**Kick-off: large upright ultra-low freezer**

Biobanks and university labs are running out of floor space for frozen samples. They want an upright −80 °C freezer that holds more on the same spot. Plan on 3,000 a year, at a factory cost under 5,000 US dollars and with no more than 400,000 dollars of tooling.

What it must do:

- Hold 700 cryoboxes in racks the customers already own. A rack takes 20 boxes and is 140 mm wide, 226 mm high and 686 mm deep, plus a 15 mm pull. Each level carries 129 kg. Fetching one rack must not expose the other levels.
- Keep −80 °C in a 30 °C room, on refrigerants with a GWP below 10.
- Run from 115 V, 60 Hz, and draw at most 12 A.
- Fit our carrier's crate with handle and hinges on: 1,300 × 1,000 × 2,100 mm inside. Weigh at most 400 kg empty. Roll into place and be parked by foot.
- Open and shut with one hand, at no more than 80 N. The handle also survives a 150 N pull against its stop. The door locks, doesn't freeze shut, and can be opened again a minute after closing.
- Keep its temperature display and alarm alive for 12 hours in a power cut.
- Let in the customer's own probe and a back-up coolant hose, each up to 20 mm thick.
- Stand melt water and wiping with 70% ethanol inside.

We cut, fold, weld and paint sheet metal, foam cabinets, braze refrigeration circuits and assemble. Our regular suppliers do mouldings in plastic and rubber, thermoforming, castings of all kinds, forgings, machining, stampings, spinnings, extrusions, roll-formed sections, wire and tube work, and electronics.

---

**What the racks and the crate leave open**

700 boxes at 20 to a rack make 35 racks. Their arrangement fixes the cabinet, because the crate limits all three sizes.

| Option | Width over handle and hinges | Height | Result |
|---|---|---|---|
| 7 racks wide, 5 levels, machine below | 1,246 mm | 1,981 mm | fits |
| 8 wide, 5 levels | 1,386 mm | 1,981 mm | too wide |
| 6 wide, 6 levels | 1,106 mm | 2,241 mm | too tall |
| 7 × 5, compressors beside the chamber | over 1,400 mm | lower | too wide |
| 7 × 5, plain foam walls | 1,327 mm | about 2,040 mm | too wide |

The chamber is 1,019 × 720 × 1,300 mm, with levels 260 mm apart. Seven racks take 980 mm of the 992 mm between the shelf clips. The machine goes underneath, so its weight sits low and the lowest rack stands 616 mm above the floor instead of at ankle height.

**A 65 mm wall against 110 K**

The side walls are 64.5 mm thick. A 25 mm vacuum panel lies against each steel side, with poured polyurethane behind it. At 4 and 22 mW/mK, and with the panel covering 63% of a side, this equals 105 mm of plain foam, which the crate rules out. Taken like this all round, the walls let in about 140 W (0.21 W/m²K × 6.0 m² × 110 K).

The foam also carries the chamber and stiffens the painted skins. Without it they would have to be thicker, and 2 mm would add 39 kg (5.0 m² × 7.85 kg) and use up most of the mass allowance. The skins stay at 1 mm.

**The door frame as a heat leak**

If the 0.8 mm stainless liner ran out to the outer skin across the 64 mm frame, it would conduct about 100 W (15 × 0.0008 × 4.9 × 110 / 0.064). A hollow PVC frame with two 3 mm walls conducts at most 20 W over the 28 mm between the steel flanges behind it (0.17 × 0.006 × 4.9 × 110 / 0.028).

The tooling limit decides how the frame is made. One moulding of 1.15 × 1.43 m needs a very large tool. Four extruded bars and four small moulded corners need a die and a small mould. The bars shrink by about 5 mm in the cold (70 × 10⁻⁶ × 1,248 × 60), so 15 mm tongues on the corners slide inside them. A 40 W cable in the frame, behind the gasket's seat, keeps the lips from freezing on.

**Getting to −80 °C**

Propane boils at −42 °C at 1 bar, so at −90 °C it would need a deep vacuum. Ethane boils at −89 °C, but its critical point is 32 °C, so a warm room can't condense it. One stage of either fails. Two circuits in cascade work: propane cools a plate exchanger, and ethane condenses there. Both meet the GWP limit.

The evaporator is 9.52 mm copper tube taped to the outside of the liner, 130 mm apart. Coils in the shelves would put brazed joints within reach of ice scrapers. A 5 l tank takes up ethane vapour when the freezer is warm, and each circuit has a 24 bar cut-out.

Two 550 W compressors, with fan, heater and controls, come to 1,200 W, or about 11.5 A at 115 V. Larger ones would soon pass 12 A. Their drives are corrected to a power factor of 0.95; plain ones reach only about 0.6, and the freezer would draw 17 A (1,200 / 115 / 0.6). The compressors start one after the other, and a transformer gives them 230 V.

**Five doors behind one**

Each level has its own foamed inner door, 254 mm high, held by a magnet. Shelves rest on clips in slotted uprights. Two welded ribs carry each shelf: 129 kg bends a rib to about 77 MPa (633 N × 990 / 8 / 1,020 mm³).

**Closing a stiff gasket with one hand**

Three leaning silicone lips, 13 mm high with their back, are squeezed to 10 mm. I estimate that this puts 400 N on the latch, far too much for a direct push. A hooked cam on the handle draws the door in by 5 mm and ends on a dwell, so gasket load can't open it. The grip's arm is 154 mm:

- opening: 400 × 11.2 / 154 + 2 = 31 N
- shutting: 358 × 26.5 / 154 − 2 = 60 N

Warm air trapped at closing shrinks and pulls the door shut with 1.5 kN for each kPa (1.09 × 1.38 m inside the gasket). A heated port through the door lets room air in.

**Materials and processes at 3,000 a year**

| Pieces | Material | Process | What it asks |
|---|---|---|---|
| Outer sides, top, door skin, deck panels | DC01, 1 and 1.2 mm | cut, folded, powder-coated | one bend radius in each piece, corner reliefs |
| Back, cabinet floor, electrical box | galvanised DX51D | cut, folded except for the flat back | no paint |
| Base, castor doublers | S235, 3 and 8 mm | cut, folded or tapped | welds clear of threads |
| Liner, shelves, inner doors | stainless 304 | cut, folded, welded | sealed seams on liner and doors |
| Uprights, shelf ribs | stainless 304 | roll-formed | one section, holes clear of bends |
| Frame bars, gasket retainers | PVC | extruded, sawn | even walls |
| Gasket | silicone | extruded, mitred | a dart that snaps in |
| Frame corners, bezel, catch blocks | ABS | injection moulded | draft, even walls |
| Handle, latch base | aluminium A380 | die cast, drilled | 2° draft, 3 mm walls |
| Latch cam | stainless 304, 5 mm | laser cut | flat outline |
| Evaporator | copper | bent, brazed | lengths of 6 m at most |

**Bought in**

Compressors, condenser with fan, exchanger, transformer, vacuum panels, display, castors, cam lock, inner-door hinges and a 12 V 7 Ah battery.

**Order of assembly**

1. Weld the liner, tape on the evaporator and leak-test it while it can still be reached.
2. Close the outer shell round it, add ports and door frame, and foam through the cabinet floor.
3. Build the deck, set the cabinet on it, braze the two tails, evacuate and charge.
4. Fit shelves and inner doors, then grille, rear vent and side covers.
5. Foam the door round its steel frame, add gasket, display and latch, and hang it. Hinges shift by 1.5 mm and the strike by 3 mm each way to set the gasket.
6. Test the finished freezer.

**Check against the brief**

| Target | Verdict |
|---|---|
| 700 boxes in the customers' racks | fits as drawn: 5 × 7 × 20; only 1 mm is left between a rack and the clip arms above it, against which the tolerances of racks, clips and uprights must still be added up, and an opened inner door stands 20 mm into the opening, so the row has to lie toward the latch side |
| 129 kg a level | rib 77 MPa, clip arm 109 MPa; the 9 × 2 mm neck of the clip's hook is still to be worked out; proof load on clips and upright welds to be tested |
| Other levels stay shut | met: five inner doors |
| −80 °C in a 30 °C room | to be tested |
| GWP below 10 | met: propane 3, ethane 6; both burn, so their charges and the deck's spark sources have to be checked before release |
| 12 A | about 11.5 A, with the compressors at a power factor of 0.95 and all else at 0.6 ((1,100 / 0.95 + 100 / 0.6) / 115); the transformer's own loss has to be added and may take 0.5 A, which would leave no reserve, so the drives may have to be held below 550 W; to be tested |
| Crate | met: 1,246 × 916 × 1,981 mm with the key in the lock, about 1,255 × 950 mm with the castors turned outward, in 1,300 × 1,000 × 2,100 mm |
| 400 kg | 353 kg; first unit to be weighed |
| Rolls, parks by foot | met when empty and with the grille open, since it covers the front pedals when shut: four braked castors of 500 kg; fully loaded on an uneven floor, two of them take about 500 kg each, their full rating, with no reserve for an off-centre load, so it needs stronger castors or feet to stand on |
| 80 N at the handle | 60 N estimated; to be tested |
| 150 N on the handle | 2 MPa in the loop, 19 MPa where the cam meets its stop pin, 54 MPa in the pin (770 N × 3.5 / 50 mm³); to be tested |
| Lock | met: a key turns a tongue on the handle end-on to the fixed stop pin |
| No freezing shut | lips estimated at 9 to 20 °C; to be tested |
| Reopens in a minute | 15 to 40 s estimated while the port is free of frost; to be tested |
| Alarm for 12 h | 84 Wh allows 7 W, and the display takes 4 W; whether the other 3 W cover the control board and the battery's ageing isn't worked out; to be tested |
| Probe and hose | met: two ports of 25 mm bore open side by side into the 34 mm above the top racks (260 − 226); behind a rack only 19 mm are free, so a 20 mm hose there would cost that rack's place |
| Melt water, ethanol | stainless inside; plastics and seals to be tested |
| Cost, tooling | not costed; 5,000 dollars each and 400,000 of tooling stay open until suppliers have quoted |

**Weak spots, all but one accepted**

- The gasket lips can sweat in a humid room.
- The latch never catches by itself; the user has to push the handle home.
- The display has to switch the port's heater off in a power cut to spare the battery, so the port can frost up in a long one. The door might then not reopen in a minute. This one stays open: heater and display need 96 Wh for 12 h (8 W), so the battery must grow, unless the buyer, not yet asked, exempts power cuts.
- The evaporator is foamed in and can't be repaired.
- The cold door bows by an estimated 1.5 mm, half of the gasket's squeeze.

design.py (build123d, millimetres) builds the pieces and their assembly, and ends with product, the parts list, where each made piece names the folder of its shop programs. Its other words: bodies: what moves as one, the first standing still; joins: how the copies of a body hold; joints: a tree, each at 0 in the pose drawn; stops: copies that meet at the end of a range; followers: pushed along until they touch; springs: their two ends; cables: drawn only; order: each copy with the way it comes from, and how far; show: about six seconds of the product at work; pushed: stays until it is moved on; in_place: wound, tied or threaded where it sits; carries: the load of its use; yearly: how many are made in a year; spec: the ratings, loads, sizes and flows of such a product. Part 1 of 4:

FILE: design.py
"""Upright ultra-low freezer, -80 C, 700 boxes. The back lies on y = 0, the door faces +y, its latch is at +x."""
from functools import cache
from math import atan2, cos, degrees, radians, sin, sqrt, tan

from build123d import *


X, Y, Z = Vector(1, 0, 0), Vector(0, 1, 0), Vector(0, 0, 1)
SIDES = (1, -1)
LOW, HIGH = (Align.CENTER, Align.CENTER, Align.MIN), (Align.CENTER, Align.CENTER, Align.MAX)


def seat(point, out, along=None):
    """A place on a face, with z pointing out of it."""
    return Plane(origin=point, x_dir=along, z_dir=out).location


def upright(y, x=0, z=0):
    """A place whose x and y are the product's x and z."""
    return seat((x, y, z), -Y, X)


def polar(r, angle):
    return r * cos(radians(angle)), r * sin(radians(angle))


def grid(xs, ys):
    return [(x, y) for x in xs for y in ys]


# Cabinet
W, D, H = 1148, 785, 1981
SKIRT, DECK = 90, 530  # lower and upper edge of the deck
SKIN, BACK_T, FLANGE, SILL = 1, 0.8, 21, 42
WRAP_H, WRAP_Z = H - DECK, (H + DECK) / 2
ROOM_W, ROOM_D, ROOM_H = 1019, 720, 1300
ROOM_Y, ROOM_Z = D - ROOM_D, 616  # the chamber's back and floor
ROOM_MID = ROOM_Z + ROOM_H / 2
LINER_T, LINER_R, LINER_LAP = 0.8, 20, 15
BREAKER_W, BREAKER_D, BREAKER_WALL, CORNER = 64, 20, 3, 90
HEATER_D, HEATER_U = 6, 21.5  # 8 W a metre keep the gasket's lips at 9 to 20 C
CAVITIES, TONGUE_L, TONGUE_T = [(3, 15), (28, 50), (58, 61)], 15, 2  # across the breaker from its outer edge
FACE = D + BREAKER_D  # the face that the gasket seals on
FRAME_W, FRAME_H = ROOM_W + 2 * BREAKER_W, ROOM_H + 2 * BREAKER_W
PORTS = [(-280, 1895), (-180, 1895)]  # access ports of 25 bore, above the top racks
SLEEVE_D, SLEEVE_BORE, ACCESS_L, PLUG_D, BUNG_D, BUNG_L = 32, 25, ROOM_Y - SKIN, 42, 26, 45
VIP_W, VIP_L, VIP_TOP_L, VIP_T = 600, 1200, 1000, 25  # vacuum panels
PROBE, PROBE_D, PROBE_OFF, PROBE_L = (0, ROOM_Y, ROOM_MID), 6, 10, 55  # hangs in the air, midway between two passes of the evaporator
GUARD_W, GUARD_D, GUARD_L, CONDUIT_D, CONDUIT_Y = 30, 16, 100, 12, 40
FILL_D, FILLS = 25, grid((430, -430), [330])  # the foam is shot in through the floor, and the air leaves at the pans' corners

# Shelves and inner doors
BAYS = 5
BAY = ROOM_H / BAYS
SHELF_W, SHELF_D, SHELF_H, SHELF_T, SHELF_Y = 997, 706, 20, 1.2, 425
SHELF_ZS = [ROOM_Z + k * BAY for k in range(1, BAYS)]
RIB_YS, RIB_W, HAT_BRIM = (SHELF_Y - 270, SHELF_Y + 270), 40, 14
PILASTER_L, PILASTER_W, PILASTER_D = 1200, 20, 10
SLOT_W, SLOT_L, SLOT_PITCH, SLOTS, CLIP_T, CLIP_NECK, CLIP_LUG = 2.5, 15, 26, 40, 2, 9, 5
INNER_H, INNER_T, INNER_SKIN, INNER_BACK_T = 254, 20, 0.8, 0.5
INNER_PIN_X, INNER_X0, INNER_X1 = -508, -506, 504  # hinge line, hinged edge and free edge
INNER_ZS = [ROOM_Z + (k + 0.5) * BAY for k in range(BAYS)]
PULL_H, PULL_TIP = 25, 110
CATCH_L, CATCH_W, CATCH_H, CATCH_SCREWS = 90, 22, 22, (-30, 30)
MAGNET_L, MAGNET_W, MAGNET_T, MAGNET_TOP = 20, 10, 3, 19
KEEPER_L, KEEPER_W, KEEPER_T, KEEPER_HOLES = 124, 16, 1, grid([0], (-55, 55))
PIANO_L, PIANO_W, PIANO_T, PIANO_KNUCKLE, PIANO_PIN, PIANO_HOLES = 240, 40, 1.2, 5.6, 3.2, grid([-11.4], range(-90, 91, 60))
RACK_W, RACK_L, RACK_H, RACK_X, RACK_BAY, CRYOBOX = 140, 686, 226, 425, (136, 55), (133, 133, 52)  # the user's ware, outermost of a row of seven

# Outer door
DOOR_Y, DOOR_T, DOOR_Z0 = FACE + 10, 70, 2 * ROOM_MID - H
DOOR_FRONT, DOOR_H, DOOR_Z = DOOR_Y + DOOR_T, H - DOOR_Z0, (H + DOOR_Z0) / 2
BEVEL_W, BEVEL_D, BEVEL_R, CAP_LIP = 56, 13, 6, 20
RETAINER_W, RETAINER_D, RETAINER_WALL, PANEL_T = 42, 20, 2, 1
DOOR_IN_W, DOOR_IN_H = W - 2 * SKIN, DOOR_H - 2 * SKIN
GASKET_U, GASKET_W, GASKET_H, GROOVE_W, GROOVE_D = 26, 26, 13, 4, 6  # squeezed to 10
LIP_PITCH, LIP_ANGLE, LIP_ROOT, LIP_TIP = 9, 45, 6, 2  # the lips lean so far that they slide on a dry seat and don't stub
HINGE_X, HINGE_Y, HINGE_ZS = -W / 2 - 11, FACE + 5, (700, 1260, 1820)
LEAF_L, LEAF_REACH, LEAF_T, KNUCKLE_R, LEAF_BORE, LEAF_SCREWS = 64, 54, 7, 11, 12, 42
HINGE_PIN_D, PIN_SEAT, BUSH_L, BUSH_FLANGE = 10, 40, 30, 2
TAP_PITCH, TAP_W, TAP_T, HINGE_BAR_T, HINGE_BAR_L = 40, 25, 8, 12, 1380  # tapped bars behind the skins
LEAF_HOLE, WASHER_T = 11, 1.6  # each leaf can be shifted by 1.5 on its M8 screws
RAMP_X, SWITCH_X, RAMP_W, RAMP_H, RAMP_FOOT = 452, 390, 56, 12, 3
VENT_PORT, PORT_CAP_D, PORT_SLEEVE_L = (366, 1295), 34, 50  # pressure port
PORT_TUBE_D, PORT_TUBE_BORE, PORT_TUBE_L = 16, 13, 43

# Latch: sizes about the handle's pivot, x toward the user, y up, z out from the door's edge
PIVOT_Y, PIVOT_Z, THROW = HINGE_Y + LEAF_SCREWS, 1250, 60
LATCH_H, LATCH_SCREWS, CAST_WALL, CAST_DRAFT = 22, [(0, -34), (0, 52)], 3, 2
HANDLE_Z, HANDLE_T, RECESS_Z, HUB_D, PIVOT_D, PIVOT_SEAT = 35, 22, 14, 26, 12, 6.8
HANDLE, LOOP, RECESS = (-132, 43, -60, 175, 45), (-108, 19, 80, 151, 22), (-110, 21, -40, 66, 22)  # x0, x1, y0, y1, radius
CAM_Z, CAM_T, CAM_SCREWS = 23, 5, [(-64, 0), (-14, -27)]
CAM_SEAT = CAM_Z + CAM_T - HANDLE_Z
STRIKE_R, STRIKE_D, DRAW = 97, 12, 5  # the hook draws the door in by DRAW
STRIKE_T, ROLLER_Z, ROLLER_L, ROLLER_BORE, CLIP_GROOVE = 6, 20, 10.5, 8, 30.7
STRIKE_SET, STRIKE_BACK, BACKING_W, BACKING_L = 3, 12, 75, 250  # slots set the strike by 3 each way; its screws lie behind the pin
STOP_R, STOP_ANGLE, STOP_D, STOP_BORE, STOP_SEAT = 30, 62, 8, 7.96, 12  # the locked tongue stands end on to the stop pin
LOCK, GRIP_T = (-22, 46), 4
LOCK_L, LOCK_STEM, WAVE_D, WAVE_T, WAVE_H = 16, 10, 16, 0.25, 0.8  # the lock's wave washer, 1.25 high when free, draws the plug onto its shoulder

# Display: sizes about the bezel's middle, seen from the front
BEZEL_X, BEZEL_Z = 305, 1385
BEZEL_W, BEZEL_H, BEZEL_R, BEZEL_T, BEZEL_WALL = 340, 240, 30, 26, 2.5
GLASS_W, GLASS_H, GLASS_R, GLASS_Z, GLASS_T = 270, 170, 11, 14, 2
SCREEN, SCREEN_W, SCREEN_H, POWER_KEY, LAMP, USB = (-25, 0), 154, 88, (89, 30), (89, -1), (89, -31)
BEZEL_WINDOW, BEZEL_SCREWS = (-110, 104, -53, 53, 3), grid((-120, 120), (-70, 60))
BEZEL_DROP, BUTTON_D, BUTTON_NECK, BUTTON_H = 9, 11, 6, 4  # the bezel slides up onto four buttons, and a screw from below keeps it there
TAB_X, TAB_W, TAB_H, TAB_HOLE = 40, 20, 17, 12

# Deck
CASTOR_H, CASTOR_D, CASTOR_W, CASTOR_TRAIL, CASTOR_HOLES = 100, 75, 46, 28, grid((-30, 30), (-40, 40))
CASTORS = grid((510, -510), (60, D - 60))
DOUBLER_T, BASE_T, BASE_INSET = 8, 3, 12
FLOOR = CASTOR_H + DOUBLER_T + BASE_T
COVER_T, POST_T, POST_LIP, POST_TOP = 1.2, 2, 22, 42
DECK_W = W - 2 * COVER_T
RAIL_YS, RAIL_W, RAIL_H = (215, D - 215), 50, 26
COVER_HOLES = [(230, 515), (D - 230, 515), *grid((20, D - 20), (149, 464))]
VENT, VENT_FIELD, VENT_COUNT, VENT_HOLE = (-548, -47, 92, 515), (-520, -76, 111, 495), (20, 30), (15, 9.5)
VENT_SLOT = (-146, -76, 116, 151)
VENT_HOLES = [(x, z) for x, z in grid((-538, -297.5, -57), (101, 303, 505)) if (x, z) != (-297.5, 303)]
SPACER_HOLES = grid((-538, 538), [446])  # take wall spacers, which the user fits
REAR_WINDOWS = [(409, 505, 217, 310, 12), (443, 537, 110, 200, 12), (455, 547, 354, 376, 2), (411, 470, 320, 333, 2)]
GRILLE_Y, GRILLE_H, GRILLE_PIVOT = D + 7, 438, (557, 838)
GRILLE_HOLE, GRILLE_PITCH, GRILLE_COUNT, GRILLE_FIRST = 22, (32, 36), (12, 10), (-487, 138)
GRILLE_CATCH, GRILLE_TOP_HOLE = (-490, 518), (219, 850)
FILTER_W, FILTER_H, FILTER_T, FILTER_Z = 410, 360, 10, 305
BRACKET_T, BRACKET_W, BRACKET_GAP = 3, 32, 1.7
HATCH, HATCH_LAP, HATCH_HOLES = (170, 430, 140, 380, 6), 20, grid((160, 440), (150, 370))  # the battery is changed through it

# Refrigeration and electrics on the deck's floor
CONDENSER, CONDENSER_W, CONDENSER_H, CONDENSER_HOLES = (-320, 750), 400, 385, grid((-120, 120), [-85])
CONDENSER_STUBS = [(220, 0, 290), (260, -50, 215), (225, -66, 215), (250, -30, 340), (280, 15, 250)]  # in, out, pressure switch; the desuperheater's in and out
FAN_D, FAN_Z = 250, 195
COMPRESSORS, COMPRESSOR_HOLES = [(-330, 440), (-330, 180)], grid((-85, 85), (-70, 70))
SUCTION_STUB, DISCHARGE_STUB, OIL_STUB, TANK_STUB = (150, 0, 130), (-125, 25, 130), (105, 55, 130), (45, 100, 130)
EXCHANGER, EXCHANGER_BODY, LAGGING, EXCHANGER_HOLES = (20, 150), (120, 50, 150), 35, grid((-110, 110), [0])
EXCHANGER_STUBS, SURFACE_PROBE = [(x, 0, 255) for x in (50, 15, -15, -50)], (14, 70, 8)
SEPARATOR, SEPARATOR_HOLES = (-70, 310), grid([0], (-52, 52))
SEPARATOR_STUBS = [(0, 20, 200), (20, 0, 200), (-20, 0, 200), (0, -20, 200)]  # in, out, oil, pressure switch
TANK, TANK_D, TANK_H, TANK_HOLES, TANK_INLET = (100, 320), 160, 290, grid((-92, 92), [0]), (-85, 60, 200)  # with it, 140 g of R170 stand at 10 bar at 32 C
SUCTION, DISCHARGE = (9.52, 0.7), (6.35, 0.7)  # tubes: diameter, wall
CAPILLARY, FINE_CAPILLARY = (2, 0.55), (2, 0.65)  # they pass about 650 W at -37 C and 360 W at -92 C
SOCKET, BRAZE_GAP, SLEEVING_T, SPLICE_BORE, COLLAR = 10, 0.1, 19, 6.8, 2
DRIER_D, DRIER_L, ACCUMULATOR_D, ACCUMULATOR_L, CUT_OUT_L = 19, 90, 45, 125, 60
P_CLIP_D, P_CLIP_T, P_CLIP_REACH, P_CLIP_IN = 11, 1.6, 11.5, 120
COIL_PITCH, COIL_PASSES, COIL_RUNS, COIL_REAR, COIL_FRONT, RISER_Y = BAY / 2, 2 * BAYS, 8, 110, 740, 39  # passes on the walls, runs on ceiling and floor
COIL_OFF = LINER_T + SUCTION[0] / 2
COIL_X, COIL_Y, RISER_X = ROOM_W / 2 + COIL_OFF, ROOM_Y - COIL_OFF, (COIL_RUNS - 1) * COIL_PITCH / 2
REDUCER, TAIL, TAIL_Z, HAIRPIN = (-RISER_X, RISER_Y, 640), (-110, 90), 420, (350, 200, 570)
BOX_X, BOX_Y, BOX_W, BOX_L, BOX_H, BOX_T = 464, 4, 168, 320, 300, 1.2
BOX_HOLES, BOX_SHELF_Z, STANDOFF_H = grid((400, 440), [290]) + [(400, 50)], 349, 8
BOX_LAP, BOX_CABLES, BOX_GROMMET_D = 22, [(270, 185), (250, 300)], 20  # mains and low volts leave by a hole each
INLET, BREAKER, DATA, ALARM, SUPPLY = (505, 136), (505, 176), (440, 326), (518, 363), (450, 250)
ROCKER_Z, ROCKER_TILT, POLES, FULCRUM, CONTACT_X = 0.6, 8, (5.5, -5.5), 14, -10  # in the breaker each pole has a see-saw blade, FULCRUM behind the rocker's pivot
STEM_L, STEM_D, PLUNGER_D, PLUNGER_L, PLUNGER_SPRING, BLADE_T, BLADE_H = 8.5, 6, 2.6, 6, (2.5, 1.9, 6.5), 0.5, 7.5  # each spring has 10 coils of 0.3 wire and is 10.5 long when free
BLADE_TILT = degrees(atan2(polar(STEM_L, ROCKER_TILT)[1], FULCRUM - polar(STEM_L, ROCKER_TILT)[0]))
PLUNGER_TIP = (FULCRUM * cos(radians(BLADE_TILT)) - BLADE_T - PLUNGER_D / 2) / cos(radians(ROCKER_TILT + BLADE_TILT)) + PLUNGER_D / 2
EARTHS = grid((520, 495, 470), [145])  # a stud each for the inlet, the supply and the transformer
SUPPLY_HOLES, SUPPLY_DEPTH, LANES = grid((-37, 37), (-31, 31)), 2, (420, 70)
BOARD, BOARD_L, BOARD_W, BOARD_T, BOARD_HOLES = (473, 56.5), 140, 100, 1.6, [*grid((-64, 64), (-22, 44)), (4, 32)]
TERMINALS, TERMINAL_Y = dict(zip(("first", "second", "battery", "probe", "door", "switch", "supply", "data"), (-50, -33, -20, -7.5, 10, 24, 33, 45))), 44
TRANSFORMER, TRANSFORMER_HOLES = (440, 470), grid((-50, 50), (-48, 48))
BATTERY, BATTERY_SIZE, BATTERY_TABS, STRAP_HOLES = (300, 700), (151, 65, 94), grid([-62], (-22, 22)), grid((-91, 91), [0])


def on_floor(place, holes=((0, 0),), up=0):
    return [Pos(place[0] + x, place[1] + y, FLOOR + up) for x, y in holes]


def stub(place, offset, up=0):
    """The floor of an upright brazing socket."""
    return Vector(*place, FLOOR + up - SOCKET) + Vector(offset)


# Where the pieces stand
SIDE_AT = {s: seat((s * W / 2, D / 2, WRAP_Z), -s * X, -s * Y) for s in SIDES}
TOP_AT, FLOOR_AT = seat((0, (D + BACK_T) / 2, H), -Z, X), Pos(0, (D + BACK_T) / 2, DECK)
BACK_AT, LINER_AT = upright(SKIN + BACK_T), seat((0, ROOM_Y - LINER_T, ROOM_MID), Y, -X)
LINER_END_AT = [seat((0, ROOM_Y, ROOM_MID + s * ROOM_H / 2), s * Z, s * X) for s in SIDES]
BREAKER_AT, PROBE_AT = seat((0, D, ROOM_MID), Y, -X), seat(PROBE, Y, -X)
GUARD_AT, INTAKE_AT = PROBE_AT * Pos(0, -PROBE_L / 2, GUARD_D) * Rot(Y=180), seat((-80, D, 200), Y, -X)
FILL_AT = [seat((x, y, DECK), -Z) for x, y in FILLS]
VIP_AT = [*[seat((s * (W / 2 - SKIN), 400, WRAP_Z), -s * X, Y) for s in SIDES], seat((80, SKIN + BACK_T, WRAP_Z), Y, X),
          seat((-180, DOOR_FRONT - SKIN, DOOR_Z), -Y, X)]
TOP_VIP_AT = seat((0, 400, H - SKIN), -Z, Y)
DOOR_AT, RETAINER_AT, GRILLE_AT = upright(DOOR_FRONT, z=DOOR_Z), seat((0, DOOR_Y, DOOR_Z), Y, -X), upright(GRILLE_Y + DOOR_T, z=SKIRT + GRILLE_H / 2)
DOOR_CAP_AT = [seat((0, DOOR_FRONT, z), s * Z, -s * X) for s, z in zip(SIDES, (DOOR_Z0, H))]
GRILLE_CAP_AT = {s: seat((0, GRILLE_Y + DOOR_T, z), s * Z, -s * X) for s, z in zip(SIDES, (SKIRT, SKIRT + GRILLE_H))}
BRACKET_AT = [seat((*GRILLE_PIVOT, z - s * (BRACKET_GAP + BRACKET_T)), s * Z, Y) for s, z in zip(SIDES, (SKIRT, SKIRT + GRILLE_H))]
LEAF_AT = [seat((HINGE_X, HINGE_Y, z + s * (LEAF_L + BUSH_FLANGE) / 2), s * Z, s * Y) for s in (-1, 1) for z in HINGE_ZS]  # cabinet's, then door's
LATCH_AT, BEZEL_AT = seat((W / 2, PIVOT_Y, PIVOT_Z), X, Y), seat((BEZEL_X, DOOR_FRONT, BEZEL_Z), Y, -X)
HANDLE_AT, STRIKE_AT = LATCH_AT * Pos(Z=HANDLE_Z), LATCH_AT * Pos(-STRIKE_R, 0)
LOCK_AT = HANDLE_AT * Pos(*LOCK, RECESS_Z) * Rot(Z=STOP_ANGLE + 180)
TAB_AT = BEZEL_AT * Pos(TAB_X, BEZEL_WALL - BEZEL_H / 2) * Rot(Z=90)
PORT_AT = seat((VENT_PORT[0], DOOR_Y + RETAINER_D, VENT_PORT[1]), Y)
INNER_AT = [upright(FACE, z=z) for z in INNER_ZS]
PIANO_AT = [seat((INNER_PIN_X, FACE, z), Y, X) for z in INNER_ZS]
CATCH_AT = [seat((INNER_X1, FACE + KEEPER_T, z), X, Z) for z in INNER_ZS]
KEEPER_AT = [seat((-INNER_PIN_X - PIANO_HOLES[0][0], FACE, z), Y, X) for z in INNER_ZS]
PILASTER_AT = [seat((s * (ROOM_W / 2 - PILASTER_D), y, ROOM_MID), s * X, s * Y) for s in SIDES for y in RIB_YS]
CLIP_AT = [seat((s * (ROOM_W / 2 - PILASTER_D), y - s * CLIP_T / 2, z - SHELF_H), s * Y, -s * X) for z in SHELF_ZS for s in SIDES for y in RIB_YS]
BASE_AT, REAR_AT, FRONT_AT, VENT_AT = seat((0, D / 2, FLOOR), -Z, X), upright(COVER_T), upright(D), upright(0)
POST_AT = [seat((s * DECK_W / 2, D / 2, (FLOOR + DECK) / 2), -s * X, -s * Y) for s in SIDES]
COVER_AT = [seat((s * DECK_W / 2, D / 2, 0), s * X, s * Y) for s in SIDES]
CASTOR_AT = [Pos(x, y, CASTOR_H) * Rot(Z=-90) for x, y in CASTORS]
BOX_AT, BOX_SHELF_AT = seat((BOX_X, BOX_Y + BOX_L / 2, FLOOR), Z, Y), seat((BOX_X, BOX_Y + BOX_L / 2, BOX_SHELF_Z), -Z, Y)
BOX_SIDE_AT = {s: seat((BOX_X + s * (BOX_W / 2 + 2 * BOX_T), 0, 0), -s * X, Y) for s in SIDES}
SUPPLY_AT, EARTH_AT = upright(BOX_Y + BOX_L - BOX_T, *SUPPLY), [upright(BOX_Y + BOX_L, *p) for p in EARTHS]
EXCHANGER_AT = [seat((*EXCHANGER, FLOOR + 3 + LAGGING + EXCHANGER_BODY[2] / 2), s * Y, -s * X) for s in SIDES]
BATTERY_TAB_AT = on_floor(BATTERY, BATTERY_TABS, BATTERY_SIZE[2])
INLET_AT, BREAKER_SWITCH_AT, DATA_AT = (upright(BOX_Y, *p) for p in (INLET, BREAKER, DATA))
ROCKER_AT = BREAKER_SWITCH_AT * Pos(Z=ROCKER_Z)
PLUNGER_AT = [ROCKER_AT * Rot(Y=-ROCKER_TILT) * Pos(0, y, PLUNGER_L - PLUNGER_TIP) for y in POLES]
BLADE_AT = [ROCKER_AT * Pos(0, y, -FULCRUM) * Rot(Y=BLADE_TILT) for y in POLES]
RAMP_AT = seat((RAMP_X, D, DOOR_Z0 - 0.3 - RAMP_H / 2), Y, -X)
SWITCH_AT = RAMP_AT * Pos(RAMP_X - SWITCH_X, -0.5)
RACK_AT = Pos(RACK_X, SHELF_Y, SHELF_ZS[1])

# Fasteners: each place is the face under the head
TAPS = (-TAP_PITCH / 2, TAP_PITCH / 2)
HINGE_SCREWS = [p * seat((LEAF_SCREWS, LEAF_T - KNUCKLE_R + WASHER_T, z), Y) for p in LEAF_AT for z in TAPS]
STRIKE_SCREWS = [STRIKE_AT * Pos(-STRIKE_BACK, y, STRIKE_T + WASHER_T) for y in TAPS]
BASE_SCREWS = [LATCH_AT * Pos(x, y, CAST_WALL) for x, y in LATCH_SCREWS]
BARS = {  # place, width, length, thickness, and the screws that are tapped in; the door's are welded into a frame with two cross bars
    "Hinge bar": (seat((SKIN - W / 2, HINGE_Y - LEAF_SCREWS, HINGE_ZS[1]), X, Y), TAP_W, HINGE_BAR_L, HINGE_BAR_T, HINGE_SCREWS[:6]),
    "Tapping plate": (STRIKE_AT * seat((-STRIKE_BACK, 0, -SKIN), -Z, X), BACKING_W, BACKING_L, TAP_T, STRIKE_SCREWS),
    "Door hinge bar": (seat((SKIN - W / 2, PIVOT_Y, DOOR_Z), X, Y), TAP_W, DOOR_IN_H, HINGE_BAR_T, HINGE_SCREWS[6:]),
    "Door latch bar": (seat((W / 2 - SKIN, PIVOT_Y, DOOR_Z), -X, Y), TAP_W, DOOR_IN_H, TAP_T, BASE_SCREWS)}
CROSS_BAR = (TAP_W, DOOR_IN_W - HINGE_BAR_T - TAP_T, TAP_T)
CROSS_BAR_AT = [seat(((HINGE_BAR_T - TAP_T) / 2, PIVOT_Y, DOOR_Z - s * DOOR_IN_H / 2), s * Z, Y) for s in SIDES]
CABINET_BOLTS = [seat((x, y, DECK - POST_T), -Z) for x, y in grid((548, -548), (120, D - 120))]
CASTOR_BOLTS = [p * seat((x, y, -4), -Z) for p in CASTOR_AT for x, y in CASTOR_HOLES]
COMPRESSOR_BOLTS = [p for at in COMPRESSORS for p in on_floor(at, COMPRESSOR_HOLES, 25)]
UNIT_BOLTS = [*on_floor(CONDENSER, CONDENSER_HOLES, 2), *on_floor(EXCHANGER, EXCHANGER_HOLES, 3), *on_floor(SEPARATOR, SEPARATOR_HOLES, 3),
              *on_floor(TRANSFORMER, TRANSFORMER_HOLES, 3), *on_floor(BATTERY, STRAP_HOLES, BOX_T), *on_floor(TANK, TANK_HOLES, 3), *on_floor((0, 0), BOX_HOLES, BOX_T)]
BASE_NUTS = [seat((p.position.X, p.position.Y, FLOOR - BASE_T), -Z) for p in COMPRESSOR_BOLTS + UNIT_BOLTS]
BRACKET_NUTS, CLINCH_HOLE, CLINCH_H = [p * Rot(X=180) for p in BRACKET_AT], 8.7, 4  # clinch nuts M6
TOOTHED_T = 0.5  # a toothed washer under the first screw of each painted cover bonds it to earth
COVER_SCREWS = [seat((s * (W / 2 + TOOTHED_T * (k == 0)), y, z), s * X) for s in SIDES for k, (y, z) in enumerate(COVER_HOLES)]
HATCH_SCREWS = [seat((x, D + COVER_T + TOOTHED_T * (k == 0), z), Y) for k, (x, z) in enumerate(HATCH_HOLES)]
BOX_SCREWS = [p for x in (BOX_X + s * (BOX_W - BOX_LAP) / 2 for s in SIDES)
              for p in (*[seat((x, BOX_Y + BOX_L + BOX_T, z), Y) for z in (150, 310)], Pos(x, 145, BOX_SHELF_Z + BOX_T))]
VENT_SCREWS = [upright(-SKIN, x, z) for x, z in VENT_HOLES]
PIANO_SCREWS = [p * Pos(x, y, PIANO_T) for p in PIANO_AT for x, y in PIANO_HOLES]
PULL_SCREWS = [p * seat((x, -CATCH_W / 2 - 2, -INNER_SKIN), -Z) for p in CATCH_AT for x in CATCH_SCREWS]
KEEPER_SCREWS = [p * Pos(x, y, KEEPER_T) for p in KEEPER_AT for x, y in KEEPER_HOLES]
GUARD_SCREWS = [PROBE_AT * Pos(s * (GUARD_W / 2 + 8), -PROBE_L / 2, SKIN) for s in SIDES]
RAMP_SCREWS, SWITCH_SCREWS = [RAMP_AT * Pos(x, 0, RAMP_FOOT) for x in (-23, 23)], [SWITCH_AT * Pos(x, 0, 3) for x in (-22, 22)]
DISPLAY_SCREWS = [BEZEL_AT * Pos(x, y, BUTTON_H) for x, y in BEZEL_SCREWS]
TAB_SCREW = TAB_AT * Rot(Y=CAST_DRAFT) * seat((-BEZEL_WALL, 0, TAB_HOLE), -X)
BOARD_POSTS = [Pos(BOARD[0] + x, BOARD[1] + y, BOX_SHELF_Z - BOX_T) for x, y in BOARD_HOLES]
SUPPLY_SCREWS = [SUPPLY_AT * seat((x, y, -BOX_T), -Z) for x, y in SUPPLY_HOLES]
PILOT_42, PILOT_35 = 3.2, 2.7  # holes for tapping screws 4.2 and 3.5

# Cable holes
GROMMET_D, SILL_Z, HARNESS_X = 8, DOOR_Z0 - 7, -540
FLOOR_CABLES = [seat((x, y, DECK), -Z) for x, y in ((PROBE[0], CONDUIT_Y), *grid((325, 350, 400), [600]))]  # to probe, door, door switch and frame heater
SILL_CABLE, DOOR_CABLE, DISPLAY_CABLE = seat((HARNESS_X, D, SILL_Z), Y), seat((HARNESS_X, PIVOT_Y, DOOR_Z0), -Z), BEZEL_AT * Pos(-25, -75)
GROMMETS = [*FLOOR_CABLES, SILL_CABLE, DOOR_CABLE, DISPLAY_CABLE, PROBE_AT, INTAKE_AT]
BOX_GROMMETS = [seat((BOX_SIDE_AT[-1].position.X, y, z), -X) for y, z in BOX_CABLES]


# ---------------------------------------------------------------- features
def drill(places, d, on=Location(), deep=12):
    """Holes at places of the product, in a piece that stands at on."""
    with Locations(*[on.inverse() * p for p in places]):
        Cylinder(d / 2, 2 * deep, mode=Mode.SUBTRACT)


def block(x0, x1, y0, y1, z0, z1, mode=Mode.ADD):
    with Locations((x0, y0, z0)):
        Box(x1 - x0, y1 - y0, z1 - z0, align=Align.MIN, mode=mode)


def window(x0, x1, y0, y1, r=0, grow=0, z=0):
    """A rectangle by its edges, grown all round."""
    with BuildSketch() as sketch:
        with Locations(((x0 + x1) / 2, (y0 + y1) / 2)):
            RectangleRounded(x1 - x0 + 2 * grow, y1 - y0 + 2 * grow, r + grow) if r else Rectangle(x1 - x0 + 2 * grow, y1 - y0 + 2 * grow)
    return sketch.sketch.moved(Pos(Z=z))


def rounded(w, h, r, z=0):
    return window(-w / 2, w / 2, -h / 2, h / 2, r, z=z)


def boss(places, d, z0, z1, draft=CAST_DRAFT, mode=Mode.ADD):
    """Round bosses or cored holes, d across at z0 and narrowing toward z1."""
    with Locations(*[seat((x, y, z0), Z if z1 > z0 else -Z) for x, y in places]):
        Cone(d / 2, d / 2 - abs(z1 - z0) * sin(radians(draft)), abs(z1 - z0), align=LOW, mode=mode)


def blend(builder, r, low=-H, high=H):
    """Rounds the inside corners of a moulding or casting between two heights."""
    def inside_corner(edge):
        normals = [face.normal_at(edge @ 0.5) for face in builder.faces() if edge in face.edges()]
        return normals[0].get_angle(normals[-1]) > 25 and builder.part.is_inside(edge @ 0.5 + (normals[0] - normals[-1]) * 0.05)

    fillet(builder.edges().filter_by_position(Axis.Z, low, high).filter_by(inside_corner), r)


def folded(points, t, long, r=None):
    """Sheet bent along y; points (x, z) lie on its middle plane, and the inside radius is one thickness unless given."""
    with BuildPart() as sheet:
        with BuildSketch(Plane.XZ):
            with BuildLine():
                FilletPolyline(*points, radius=(r or t) + t / 2)
            trace(line_width=t)
        extrude(amount=long / 2, both=True)
    return sheet.part


def channel(wide, high, long, t, r=None):
    x = (wide - t) / 2
    return folded([(-x, high), (-x, t / 2), (x, t / 2), (x, high)], t, long, r)


def hat(wide, high, long, t):
    x, z = (wide - t) / 2, high - t / 2
    return folded([(-x - HAT_BRIM, z), (-x, z), (-x, t / 2), (x, t / 2), (x, z), (x + HAT_BRIM, z)], t, long)


def pan(l, w, high, t):
    """Four flanges, with square reliefs at the corners."""
    with BuildPart() as sheet:
        add(channel(l, high, w - 6 * t, t))
        add(channel(w, high, l - 6 * t, t), rotation=(0, 0, 90))
    return sheet.part


def flange(x, y, facing, long, high, t):
    """Bends up a flange whose outer face passes through (x, y), with a relief at each end."""
    with Locations(Pos(x, y) * Rot(Z=facing)):
        Box(6 * t, long + 2 * t, 4 * t, mode=Mode.SUBTRACT)
        add(folded([(-3 * t, t / 2), (-t / 2, t / 2), (-t / 2, high)], t, long))


def perforated(outline, holes, t):
    with BuildPart() as sheet:
        extrude(Face(outline.face().outer_wire(), [h.outer_wire() for h in holes]), t, dir=Z)
    return sheet.part


def sleeve(d, bore, long):
    with BuildPart() as tube:
        Cylinder(d / 2, long, align=LOW)
        Hole(bore / 2)
    return tube.part


def slab(l, w, t):
    with BuildPart() as piece:
        Box(l, w, t, align=LOW)
    return piece.part


def mitred(section, long):
    """One side of a frame, along x; the section's x runs inward from the frame's outer edge."""
    with BuildPart() as bar:
        with BuildSketch(Plane.YZ):
            add(section)
        extrude(amount=long / 2, both=True)
        for s in SIDES:
            split(bisect_by=Plane((s * long / 2, 0, 0), z_dir=(-s, -1, 0)))
    return bar.part


def frame(at, w, h, upright_sides):
    """The places of a frame's two rails or two stiles."""
    return [at * Rot(Z=a + 90 * upright_sides) * Pos(0, -(w if upright_sides else h) / 2) for a in (0, 180)]


# ---------------------------------------------------------------- cabinet
def make_side(s):
    with BuildPart() as side:
        add(channel(D, FLANGE, WRAP_H, SKIN))
        drill(STRIKE_SCREWS if s > 0 else HINGE_SCREWS[:6], 9, SIDE_AT[s])
    return side.part


def cabinet_pan(front, high):
    """Its front flange lies flush with those of the sides, behind the breaker; front: the way of y to it."""
    l, y = W - 2 * SKIN, (D - BACK_T) / 2
    with BuildPart() as sheet:
        add(channel(l, FLANGE, 2 * y - 4 * SKIN, SKIN))
        flange(0, front * (SKIN - y), -90 * front, l - 16, FLANGE, SKIN)
        flange(0, front * y, 90 * front, W - 2 * FLANGE - 1, high, SKIN)
    return sheet.part


def make_top():
    return cabinet_pan(-1, FLANGE)


def make_floor():
    with BuildPart() as floor:
        add(cabinet_pan(1, SILL))
        drill(CABINET_BOLTS, CLINCH_HOLE, FLOOR_AT)
        drill([Pos(*TAIL, DECK), Pos(DRIERS[1].X, DRIERS[1].Y, DECK)], 14, FLOOR_AT)  # sealed round the tubes with putty
        drill(FILL_AT, FILL_D, FLOOR_AT)
        drill(CLIP_SCREWS, PILOT_42, FLOOR_AT)
        drill(RAMP_SCREWS + SWITCH_SCREWS, PILOT_35, FLOOR_AT)
        drill([*FLOOR_CABLES, SILL_CABLE, upright(D, SWITCH_X, SILL_Z)], GROMMET_D, FLOOR_AT)
    return floor.part


def make_back():
    with BuildPart() as back:
        block(-W / 2 + 3, W / 2 - 3, DECK, H, 0, BACK_T)
        with Locations(*PORTS):
            Hole(SLEEVE_D / 2 + 0.1)
    return back.part


def make_liner():
    """The breaker is bedded in sealant on its front flanges; at the back it ends flush with ceiling and floor, where the evaporator crosses."""
    t, long = LINER_T, ROOM_H + 2 * LINER_LAP
    x, z = (ROOM_W + t) / 2, ROOM_D + t / 2
    with BuildPart() as liner:
        add(channel(ROOM_W + 2 * t, ROOM_D - LINER_LAP, long, t, LINER_R))
        for s in SIDES:
            add(folded([(s * x, ROOM_D - LINER_LAP), (s * x, z), (s * (ROOM_W / 2 + LINER_LAP), z)], t, long))
        with GridLocations(0, ROOM_H + 2 * t + LINER_LAP, 1, 2):
            Box(W, LINER_LAP, LINER_R + 8, align=LOW, mode=Mode.SUBTRACT)
        drill([upright(ROOM_Y, *p) for p in PORTS], SLEEVE_D + 0.2, LINER_AT)
        drill([PROBE_AT], GROMMET_D, LINER_AT)
        drill(GUARD_SCREWS, PILOT_35, LINER_AT)
    return liner.part


def room_plan(grow=0):
    """The chamber from above; its back lies on y = 0."""
    with BuildSketch() as plan:
        with Locations((0, -grow)):
            Rectangle(ROOM_W + 2 * grow, ROOM_D + grow, align=(Align.CENTER, Align.MIN))
        fillet(plan.vertices().group_by(Axis.Y)[0], LINER_R + grow)
    return plan.sketch


def make_liner_end():
    """Welded in all round, reliefs too, so that no melt water reaches the foam."""
    with BuildPart() as end:
        extrude(room_plan(), LINER_T, dir=Z)
        flange(0, ROOM_D, 90, ROOM_W - 16, LINER_LAP, LINER_T)
        for s in SIDES:
            flange(s * ROOM_W / 2, (ROOM_D + LINER_R) / 2, 90 - 90 * s, ROOM_D - LINER_R - 16, LINER_LAP, LINER_T)
    return end.part


def make_bar(name):
    at, *size, screws = BARS[name]
    with BuildPart() as bar:
        add(slab(*size))
        drill(screws, 8, at, 25)  # M8
    return bar.part


def bar_pocket(name):
    at, *size, _ = BARS[name]
    return at * slab(*size)


def cabinet_foam_body():
    """The room between wrap and liner, with pockets for all that is foamed in but the evaporator."""
    x, lap = W / 2 - SKIN, FLANGE + 3
    with BuildPart() as foam:
        block(SKIN - x, x - SKIN, 2 * SKIN + BACK_T, D - 2 * SKIN, DECK + SKIN, H - SKIN)
        chamfer(foam.edges(), 3)
        block(-x, x, 8, D - 8, DECK + lap, H - lap)
        block(lap - x, x - lap, SKIN + BACK_T, D, DECK + SILL + 3, H - lap)
        with Locations((0, ROOM_Y, ROOM_MID)):
            add(extrude(room_plan(LINER_T), ROOM_H / 2 + LINER_T, both=True, mode=Mode.PRIVATE), mode=Mode.SUBTRACT)
        for s in SIDES:  # the liner's laps and flanges
            with Locations((s * (ROOM_W / 2 + LINER_T - 2.5), D, ROOM_MID)):
                Box(5, 2 * (ROOM_D - LINER_R - 4), ROOM_H + 2 * LINER_LAP, mode=Mode.SUBTRACT)
        with Locations(BREAKER_AT):
            Box(ROOM_W + 2 * LINER_LAP, ROOM_H + 2 * LINER_LAP, 6, mode=Mode.SUBTRACT)
        add([p * make_vacuum_panel() for p in VIP_AT[:3]] + [TOP_VIP_AT * make_vacuum_panel(VIP_TOP_L)], mode=Mode.SUBTRACT)
        add([bar_pocket("Hinge bar"), bar_pocket("Tapping plate"), make_conduit(0)], mode=Mode.SUBTRACT)
        drill([upright(ROOM_Y / 2, *p) for p in PORTS], SLEEVE_D, deep=ROOM_Y)
        drill(CABINET_BOLTS, 12, deep=14)
        drill(RAMP_SCREWS + SWITCH_SCREWS + GUARD_SCREWS + CLIP_SCREWS, 5, deep=15)
        drill(STRIKE_SCREWS, 9, deep=22)
        drill(FILL_AT, FILL_D + 2, deep=10)
    return foam.part


def make_cabinet_foam():
    with BuildPart() as foam:
        add(cabinet_foam_body())
        for (d, _), r, path in ((SUCTION, COIL_R, EVAPORATOR_PATH), LINES["Second capillary"]):  # the tubes under their foil tape
            add(tube(path, d + 4, 0, r, square=True), mode=Mode.SUBTRACT)
        drill([Pos(REDUCER)], SUCTION[0] + 6, deep=COLLAR + 3)
    return foam.part


def breaker_section():
    """The heater lies in a duct behind the gasket's land; the rib between the inner cavities takes the screws of hinges and keepers."""
    wall = BREAKER_WALL
    with BuildSketch() as section:
        Rectangle(BREAKER_W, BREAKER_D, align=Align.MIN)
        fillet(section.vertices().group_by(Axis.Y)[-1], 2)
        add([window(u0, u1, wall, BREAKER_D - wall) for u0, u1 in CAVITIES], mode=Mode.SUBTRACT)
        add(window(HEATER_U - HEATER_D / 2 - 0.5, HEATER_U + HEATER_D / 2 + 0.5, 0, BREAKER_D - wall), mode=Mode.SUBTRACT)
    return section.sketch


RAIL_AT, STILE_AT = (frame(BREAKER_AT, FRAME_W, FRAME_H, k) for k in (False, True))
CORNER_AT = [BREAKER_AT * Rot(Z=90 * k) * Pos(*[-v / 2 for v in (FRAME_W, FRAME_H)[::1 - k % 2 * 2]]) for k in range(4)]


def make_breaker(span, at=None, screws=()):
    with BuildPart() as rail:
        with BuildSketch(Plane.YZ):
            add(breaker_section())
        extrude(amount=span / 2 - CORNER, both=True)
        if screws:
            drill(screws, PILOT_35, at, 15)
    return rail.part


def corner_body(inset=0):
    """Or its hollow, which runs out at both ends."""
    with BuildPart() as body:
        with BuildSketch():
            add([window(inset, CORNER + inset, inset, BREAKER_W - inset), window(inset, BREAKER_W - inset, inset, CORNER + inset)])
        extrude(amount=BREAKER_D - inset, taper=0.5)
    return body.part


TONGUE_Z = BREAKER_D - BREAKER_WALL - TONGUE_T - 0.1
TONGUES = [plan for u0, u1 in CAVITIES[:2] for along, across in [((CORNER - 2, CORNER + TONGUE_L), (u0 + 0.2, u1 - 0.2))] for plan in (along + across, across + along)]


def make_breaker_corner():
    """Its tongues slide in silicone under the bars' faces, so that the seat stays shut when the bars shrink."""
    with BuildPart() as corner:
        add(corner_body() - corner_body(BREAKER_WALL))
        for plan in TONGUES:
            block(*plan, TONGUE_Z, TONGUE_Z + TONGUE_T)
            block(*[min(v, CORNER) for v in plan], TONGUE_Z, BREAKER_D - BREAKER_WALL)
    return corner.part


HEATER_X, HEATER_Z, HEATER_Y = FRAME_W / 2 - HEATER_U, FRAME_H / 2 - HEATER_U, FACE - BREAKER_WALL - HEATER_D / 2
HEATER_PATH = [(x, HEATER_Y, ROOM_MID + z) for x, z in ((HEATER_X - 22, -HEATER_Z), (-HEATER_X, -HEATER_Z), (-HEATER_X, HEATER_Z), (HEATER_X, HEATER_Z), (HEATER_X, 22 - HEATER_Z))]


def make_frame_heater():
    return tube(HEATER_PATH, HEATER_D, 0, 25)


def make_air_probe():
    return tube([(0, 0, -6), (0, 0, PROBE_OFF), (0, -PROBE_L, PROBE_OFF)], PROBE_D, 0, 8)


def make_probe_guard():
    """Open above and below and slotted in front; it is also the middle rack's back stop."""
    with BuildPart() as guard:
        add(hat(GUARD_W, GUARD_D, GUARD_L, SKIN))
        with GridLocations(0, 15, 1, 6):
            Box(GUARD_W - 12, 9, 4 * SKIN, mode=Mode.SUBTRACT)
        drill(GUARD_SCREWS, 4, GUARD_AT, 3)
    return guard.part


def make_conduit(wall=1):
    """The probe's lead can be drawn out through it."""
    x, y, z = PROBE
    return tube([(x, y - LINER_T, z), (x, CONDUIT_Y, z), (x, CONDUIT_Y, DECK + SKIN)], CONDUIT_D, wall, 15)


def make_fill_plug():
    r = FILL_D / 2
    with BuildPart() as plug:
        add(turned([(r - 0.5, -9.5), (r + 0.45, -SKIN), (r - 0.05, -SKIN), (r - 0.05, 0), (r + 2.5, 0), (r + 2.5, 1.5)]))
        Cylinder(r - 1.3, 9.5, align=HIGH, mode=Mode.SUBTRACT)
    return plug.part


def make_keeper():
    """Its holes leave room for the stile to shrink."""
    with BuildPart() as keeper:
        Box(KEEPER_W, KEEPER_L, KEEPER_T, align=LOW)
        with Locations(*KEEPER_HOLES):
            Hole(2.25)
    return keeper.part


def make_access_sleeve():
    return sleeve(SLEEVE_D, SLEEVE_BORE, ACCESS_L)


def make_port_plug():
    with BuildPart() as plug:
        with BuildSketch(Plane.XZ):
            r = SLEEVE_BORE / 2
            Polygon((0, 0), (r - 1.9, 0), (r - 1.7, -12), (r - 0.4, -12), (r + 0.3, -3), (r + 0.3, 0), (PLUG_D / 2, 0), (PLUG_D / 2, 1), (PLUG_D / 2 - 1, 2),
                    (3, 2), (2.5, 1.2), (0, 1.2), align=None)
        revolve(axis=Axis.Z)
    return plug.part


def make_port_bung():
    """Insulates the access port; the plug seals it."""
    with BuildPart() as bung:
        Cylinder(BUNG_D / 2, BUNG_L, align=LOW)
    return bung.part


def make_ramp():
    """Lifts the closing door's free end into line."""
    top = RAMP_H / 2
    with BuildPart() as ramp:
        Box(RAMP_W, RAMP_H, RAMP_FOOT, align=LOW)
        loft([window(-17, 17, top - 4, top, z=RAMP_FOOT), window(-16.5, 16.5, top - 3.6, top - 0.4, z=42), window(-16.2, 16.2, top - 3.4, top - 2.2, z=54)], ruled=True)
        for x in (-12, 0, 12):
            loft([window(x - 1.4, x + 1.4, -top, top - 2, z=RAMP_FOOT), window(x - 0.9, x + 0.9, top - 4.5, top - 2.5, z=42)])
        blend(ramp, 0.8)
        for y in (top - 1, 1 - top):  # rims stiffen the foot beside the screws
            loft([window(-RAMP_W / 2, RAMP_W / 2, y - 1, y + 1, z=RAMP_FOOT), window(-RAMP_W / 2, RAMP_W / 2, y - 1, y + 1, grow=-0.15, z=10)])
        drill(RAMP_SCREWS, 4, RAMP_AT)
    return ramp.part


def make_door_switch():
    with BuildPart() as switch:
        Box(34, RAMP_H - 1, 42, align=LOW)
        Box(54, RAMP_H - 1, 3, align=LOW)
        drill(SWITCH_SCREWS, 4, SWITCH_AT)
    return switch.part


# ---------------------------------------------------------------- shelves and inner doors
def pilaster_slots():
    first = SHELF_ZS[0] - SHELF_H - ROOM_MID + CLIP_LUG - CLIP_NECK + SLOT_L / 2 - 4 * SLOT_PITCH
    return [(0, first + k * SLOT_PITCH) for k in range(SLOTS)]


def make_pilaster():
    with BuildPart() as pilaster:
        add(hat(PILASTER_W, PILASTER_D, PILASTER_L, SHELF_T))
        with Locations(*pilaster_slots()):
            Box(SLOT_W, SLOT_L, 4 * SHELF_T, mode=Mode.SUBTRACT)
    return pilaster.part


def make_shelf_clip():
    """Hooks into one slot and stands in the next; the shelf lies on its arm, which stays above the racks, and its lug keeps the shelf from sliding."""
    gap, neck, spine, headroom = -SHELF_T - 0.4, CLIP_LUG - CLIP_NECK, 3.6, BAY - SHELF_H - RACK_H
    heel = neck - SLOT_PITCH
    with BuildPart() as clip:
        with BuildSketch() as outline:
            Polygon((-7, CLIP_LUG), (-7, neck - 5), (gap, neck - 5), (gap, neck), (0, neck), (0, heel + 7), (-6, heel + 7), (-6, heel), (spine, heel),
                    (spine, 1 - headroom), (22, -5), (22, 0), (spine, 0), (spine, CLIP_LUG), align=None)
            fillet(outline.vertices().filter_by(lambda v: v.X < -5 or v.X > 5 or v.X > 1 and v.Y < 0), 1)
        extrude(amount=CLIP_T, dir=Z)
    return clip.part


def make_shelf():
    """Two ribs, welded under it, carry its 129 kg from clip to clip."""
    with BuildPart() as shelf:
        add(pan(SHELF_W, SHELF_D, SHELF_H, SHELF_T))
        with Locations(*[(0, y - SHELF_Y, SHELF_H) for y in RIB_YS]):  # notches for the clips' lugs
            Box(SHELF_W, CLIP_T + 2, CLIP_LUG, align=HIGH, mode=Mode.SUBTRACT)
    return shelf.part


def make_shelf_rib():
    return hat(RIB_W, SHELF_H - SHELF_T, SHELF_W - 6, SHELF_T)


def make_inner_door():
    t, long = INNER_SKIN, INNER_X1 - INNER_X0
    with BuildPart() as door:
        add(folded([(INNER_X0 + t / 2, INNER_T), (INNER_X0 + t / 2, t / 2), (INNER_X1 - t / 2, t / 2), (INNER_X1 - t / 2, -PULL_H)], t, INNER_H - 6 * t))
        with Locations(Pos((INNER_X0 + INNER_X1) / 2, 0) * Rot(Z=90)):
            add(channel(INNER_H, INNER_T, long - 6 * t, t))
        with BuildSketch(Plane.YZ.offset(INNER_X1 - 2 * t)):  # the pull tapers to both ends
            for s in SIDES:
                Polygon((s * INNER_H / 2, -6), (s * PULL_TIP / 2, -PULL_H), (s * INNER_H / 2, -PULL_H), align=None)
        extrude(amount=3 * t, dir=X, mode=Mode.SUBTRACT)
        drill(PULL_SCREWS[:2], 4, INNER_AT[0])
    return door.part


CORE_SIZE = (INNER_X1 - INNER_X0 - 8, INNER_H - 6, INNER_T - INNER_SKIN - INNER_BACK_T)

def make_inner_back():
    """Closes the core in toward the chamber; its flanges are sealed inside those of the door."""
    return pan(INNER_X1 - INNER_X0 - 2 * INNER_SKIN, INNER_H - 2 * INNER_SKIN, INNER_T - 2 * INNER_SKIN, INNER_BACK_T)


def make_inner_core():
    with BuildPart() as core:
        extrude(rounded(*CORE_SIZE[:2], 4), CORE_SIZE[2], dir=Z, taper=2)
    return core.part


def catch_body(inset=0):
    with BuildPart() as body:
        extrude(window(-CATCH_L / 2, CATCH_L / 2, -CATCH_W - 0.5, -0.5, 4, -inset), CATCH_H - inset, dir=Z, taper=1)
    return body.part


def make_catch_block():
    """Open toward the pull; the magnet lies in a pocket of its rear wall, whose floor takes the slam."""
    screws = [(x, -CATCH_W / 2 - 2) for x in CATCH_SCREWS]
    with BuildPart() as catch:
        add(catch_body() - catch_body(2.2))
        boss(screws, 8, CATCH_H - 2, 0, 1)
        add(tapered((-MAGNET_L / 2 - 2, MAGNET_L / 2 + 2, -MAGNET_T - 2.4, -1.5, 0), CATCH_H - 2, 0, draft=1))
        blend(catch, 0.6)
        boss(screws, PILOT_35 + 0.2, 0, CATCH_H - 3, 0.6, Mode.SUBTRACT)
        loft([window(-MAGNET_L / 2, MAGNET_L / 2, -MAGNET_T, 1, grow=grow, z=z) for grow, z in ((0.2, 0), (0, MAGNET_TOP))], mode=Mode.SUBTRACT)
    return catch.part


def make_piano_leaf(s):
    """s = -1: the leaf on the breaker, with the pin; 1: the leaf on the door."""
    axis, roll = Location((0, 0, PIANO_KNUCKLE / 2), (90, 0, 0)), PIANO_L / 5
    with BuildPart() as leaf:
        with Locations((s * PIANO_W / 4, 0)):
            Box(PIANO_W / 2, PIANO_L, PIANO_T, align=LOW)
        with Locations(axis):
            Cylinder(PIANO_KNUCKLE / 2, PIANO_L)
        with GridLocations(0, 2 * roll, 1, 3 if s > 0 else 2):
            Box(PIANO_KNUCKLE + 0.6, roll + 0.2, 3 * PIANO_KNUCKLE, mode=Mode.SUBTRACT)
        with Locations(axis):
            Cylinder(PIANO_PIN / 2 + 0.03, PIANO_L, mode=Mode.SUBTRACT) if s > 0 else Cylinder(PIANO_PIN / 2, PIANO_L)
        if s < 0:
            with Locations(*PIANO_HOLES):
                Hole(2)
    return leaf.part


def make_rack():
    with BuildPart() as rack:
        Box(RACK_W, RACK_L, RACK_H, align=LOW)
        with Locations(*[(-1, (i - 2) * (RACK_BAY[0] + 1), 1 + k * (RACK_BAY[1] + 1)) for i in range(5) for k in range(4)]):
            Box(RACK_W - 2, *RACK_BAY, align=LOW, mode=Mode.SUBTRACT)
        for k in range(4):  # a lip keeps each row of boxes in
            block(-RACK_W / 2, 1 - RACK_W / 2, -RACK_L / 2, RACK_L / 2, k * (RACK_BAY[1] + 1), k * (RACK_BAY[1] + 1) + 3)
        block(-40, 40, RACK_L / 2, RACK_L / 2 + 15, RACK_H / 2 - 2, RACK_H / 2)  # pull
        block(-40, 40, RACK_L / 2 + 13, RACK_L / 2 + 15, RACK_H / 2 - 20, RACK_H / 2)
    return rack.part


# ---------------------------------------------------------------- outer door and grille
def door_plan(inset=0):
    """The door from above: its front lies on y = 0, with a bevel at each side."""
    with BuildSketch() as plan:
        half = [(W / 2 - BEVEL_W, 0), (W / 2, BEVEL_D), (W / 2, DOOR_T + inset)]
        Polygon(*half, *[(-x, y) for x, y in half[::-1]], align=None)
        fillet(plan.vertices().filter_by(lambda v: v.Y < DOOR_T), BEVEL_R + SKIN)
        if inset:
            offset(amount=-inset, kind=Kind.INTERSECTION)
    return plan.sketch


def door_shell(high):
    with BuildPart() as shell:
        with BuildSketch(Plane.XZ):
            add(door_plan())
            add(door_plan(SKIN), mode=Mode.SUBTRACT)
        extrude(amount=high / 2, both=True)
    return shell.part


def make_door_skin():
    with BuildPart() as skin:
        add(door_shell(DOOR_H))
        drill(HINGE_SCREWS[6:] + BASE_SCREWS, 9, DOOR_AT)
        drill(DISPLAY_SCREWS, PILOT_42, DOOR_AT)
        drill([PORT_AT * Pos(Z=PORT_SLEEVE_L)], SLEEVE_D + 0.3, DOOR_AT)
        drill([DISPLAY_CABLE], GROMMET_D, DOOR_AT)
    return skin.part


def cap(ends=SIDES):
    with BuildPart() as sheet:
        extrude(door_plan(SKIN), SKIN, dir=Z)
        flange(0, SKIN, -90, W - 2 * BEVEL_W - 12, CAP_LIP, SKIN)
        for s in ends:
            flange(s * (W / 2 - SKIN), 34, 90 - 90 * s, 24, CAP_LIP, SKIN)
    return sheet.part


def make_door_cap(lower):
    with BuildPart() as sheet:
        add(cap(ends=()))
        if lower:
            drill([DOOR_CABLE], GROMMET_D, DOOR_CAP_AT[0])
            with Locations((-SWITCH_X, DOOR_T)):  # no steel lies between the magnet and the door switch
                Box(3 * MAGNET_L, 2 * (RETAINER_D - 2), 4 * SKIN, mode=Mode.SUBTRACT)
    return sheet.part


def make_cross_bar():
    with BuildPart() as bar:
        add(slab(*CROSS_BAR))
        drill([DOOR_CABLE], GROMMET_D + 3, CROSS_BAR_AT[0])
    return bar.part


def make_door_foam():
    with BuildPart() as foam:
        for inset, high in ((SKIN, DOOR_H - 2 * CAP_LIP - 4), (4 * SKIN, DOOR_IN_H)):
            with BuildSketch(Plane.XZ):
                add(door_plan(inset))
            extrude(amount=high / 2, both=True)
        split(bisect_by=Plane.XY.offset(DOOR_T - RETAINER_D - PANEL_T), keep=Keep.BOTTOM)
        pockets = [VIP_AT[3] * make_vacuum_panel(), bar_pocket("Door hinge bar"), bar_pocket("Door latch bar"), *copies(slab(*CROSS_BAR), CROSS_BAR_AT)]
        add([DOOR_AT.inverse() * p for p in pockets], mode=Mode.SUBTRACT)
        drill([PORT_AT], SLEEVE_D, DOOR_AT, DOOR_T)
        drill(DISPLAY_SCREWS, 6, DOOR_AT)
    return foam.part


def make_door_panel():
    with BuildPart() as panel:
        Box(DOOR_IN_W - 1, DOOR_IN_H - 1, PANEL_T, align=LOW)
        drill([PORT_AT], SLEEVE_BORE, RETAINER_AT * Pos(Z=RETAINER_D))
    return panel.part


def retainer_section():
    wall, groove = RETAINER_WALL, (GASKET_U - GROOVE_W / 2, GASKET_U + GROOVE_W / 2, 0, GROOVE_D)
    with BuildSketch() as section:
        add(window(0, RETAINER_W, 0, RETAINER_D))
        add(window(0, RETAINER_W, 0, RETAINER_D, grow=-wall), mode=Mode.SUBTRACT)
        add(window(*groove[:2], wall + 1, GROOVE_D, grow=wall + 1))
        add([window(*groove), window(*groove[:2], wall + 1, GROOVE_D, grow=1)], mode=Mode.SUBTRACT)
    return section.sketch
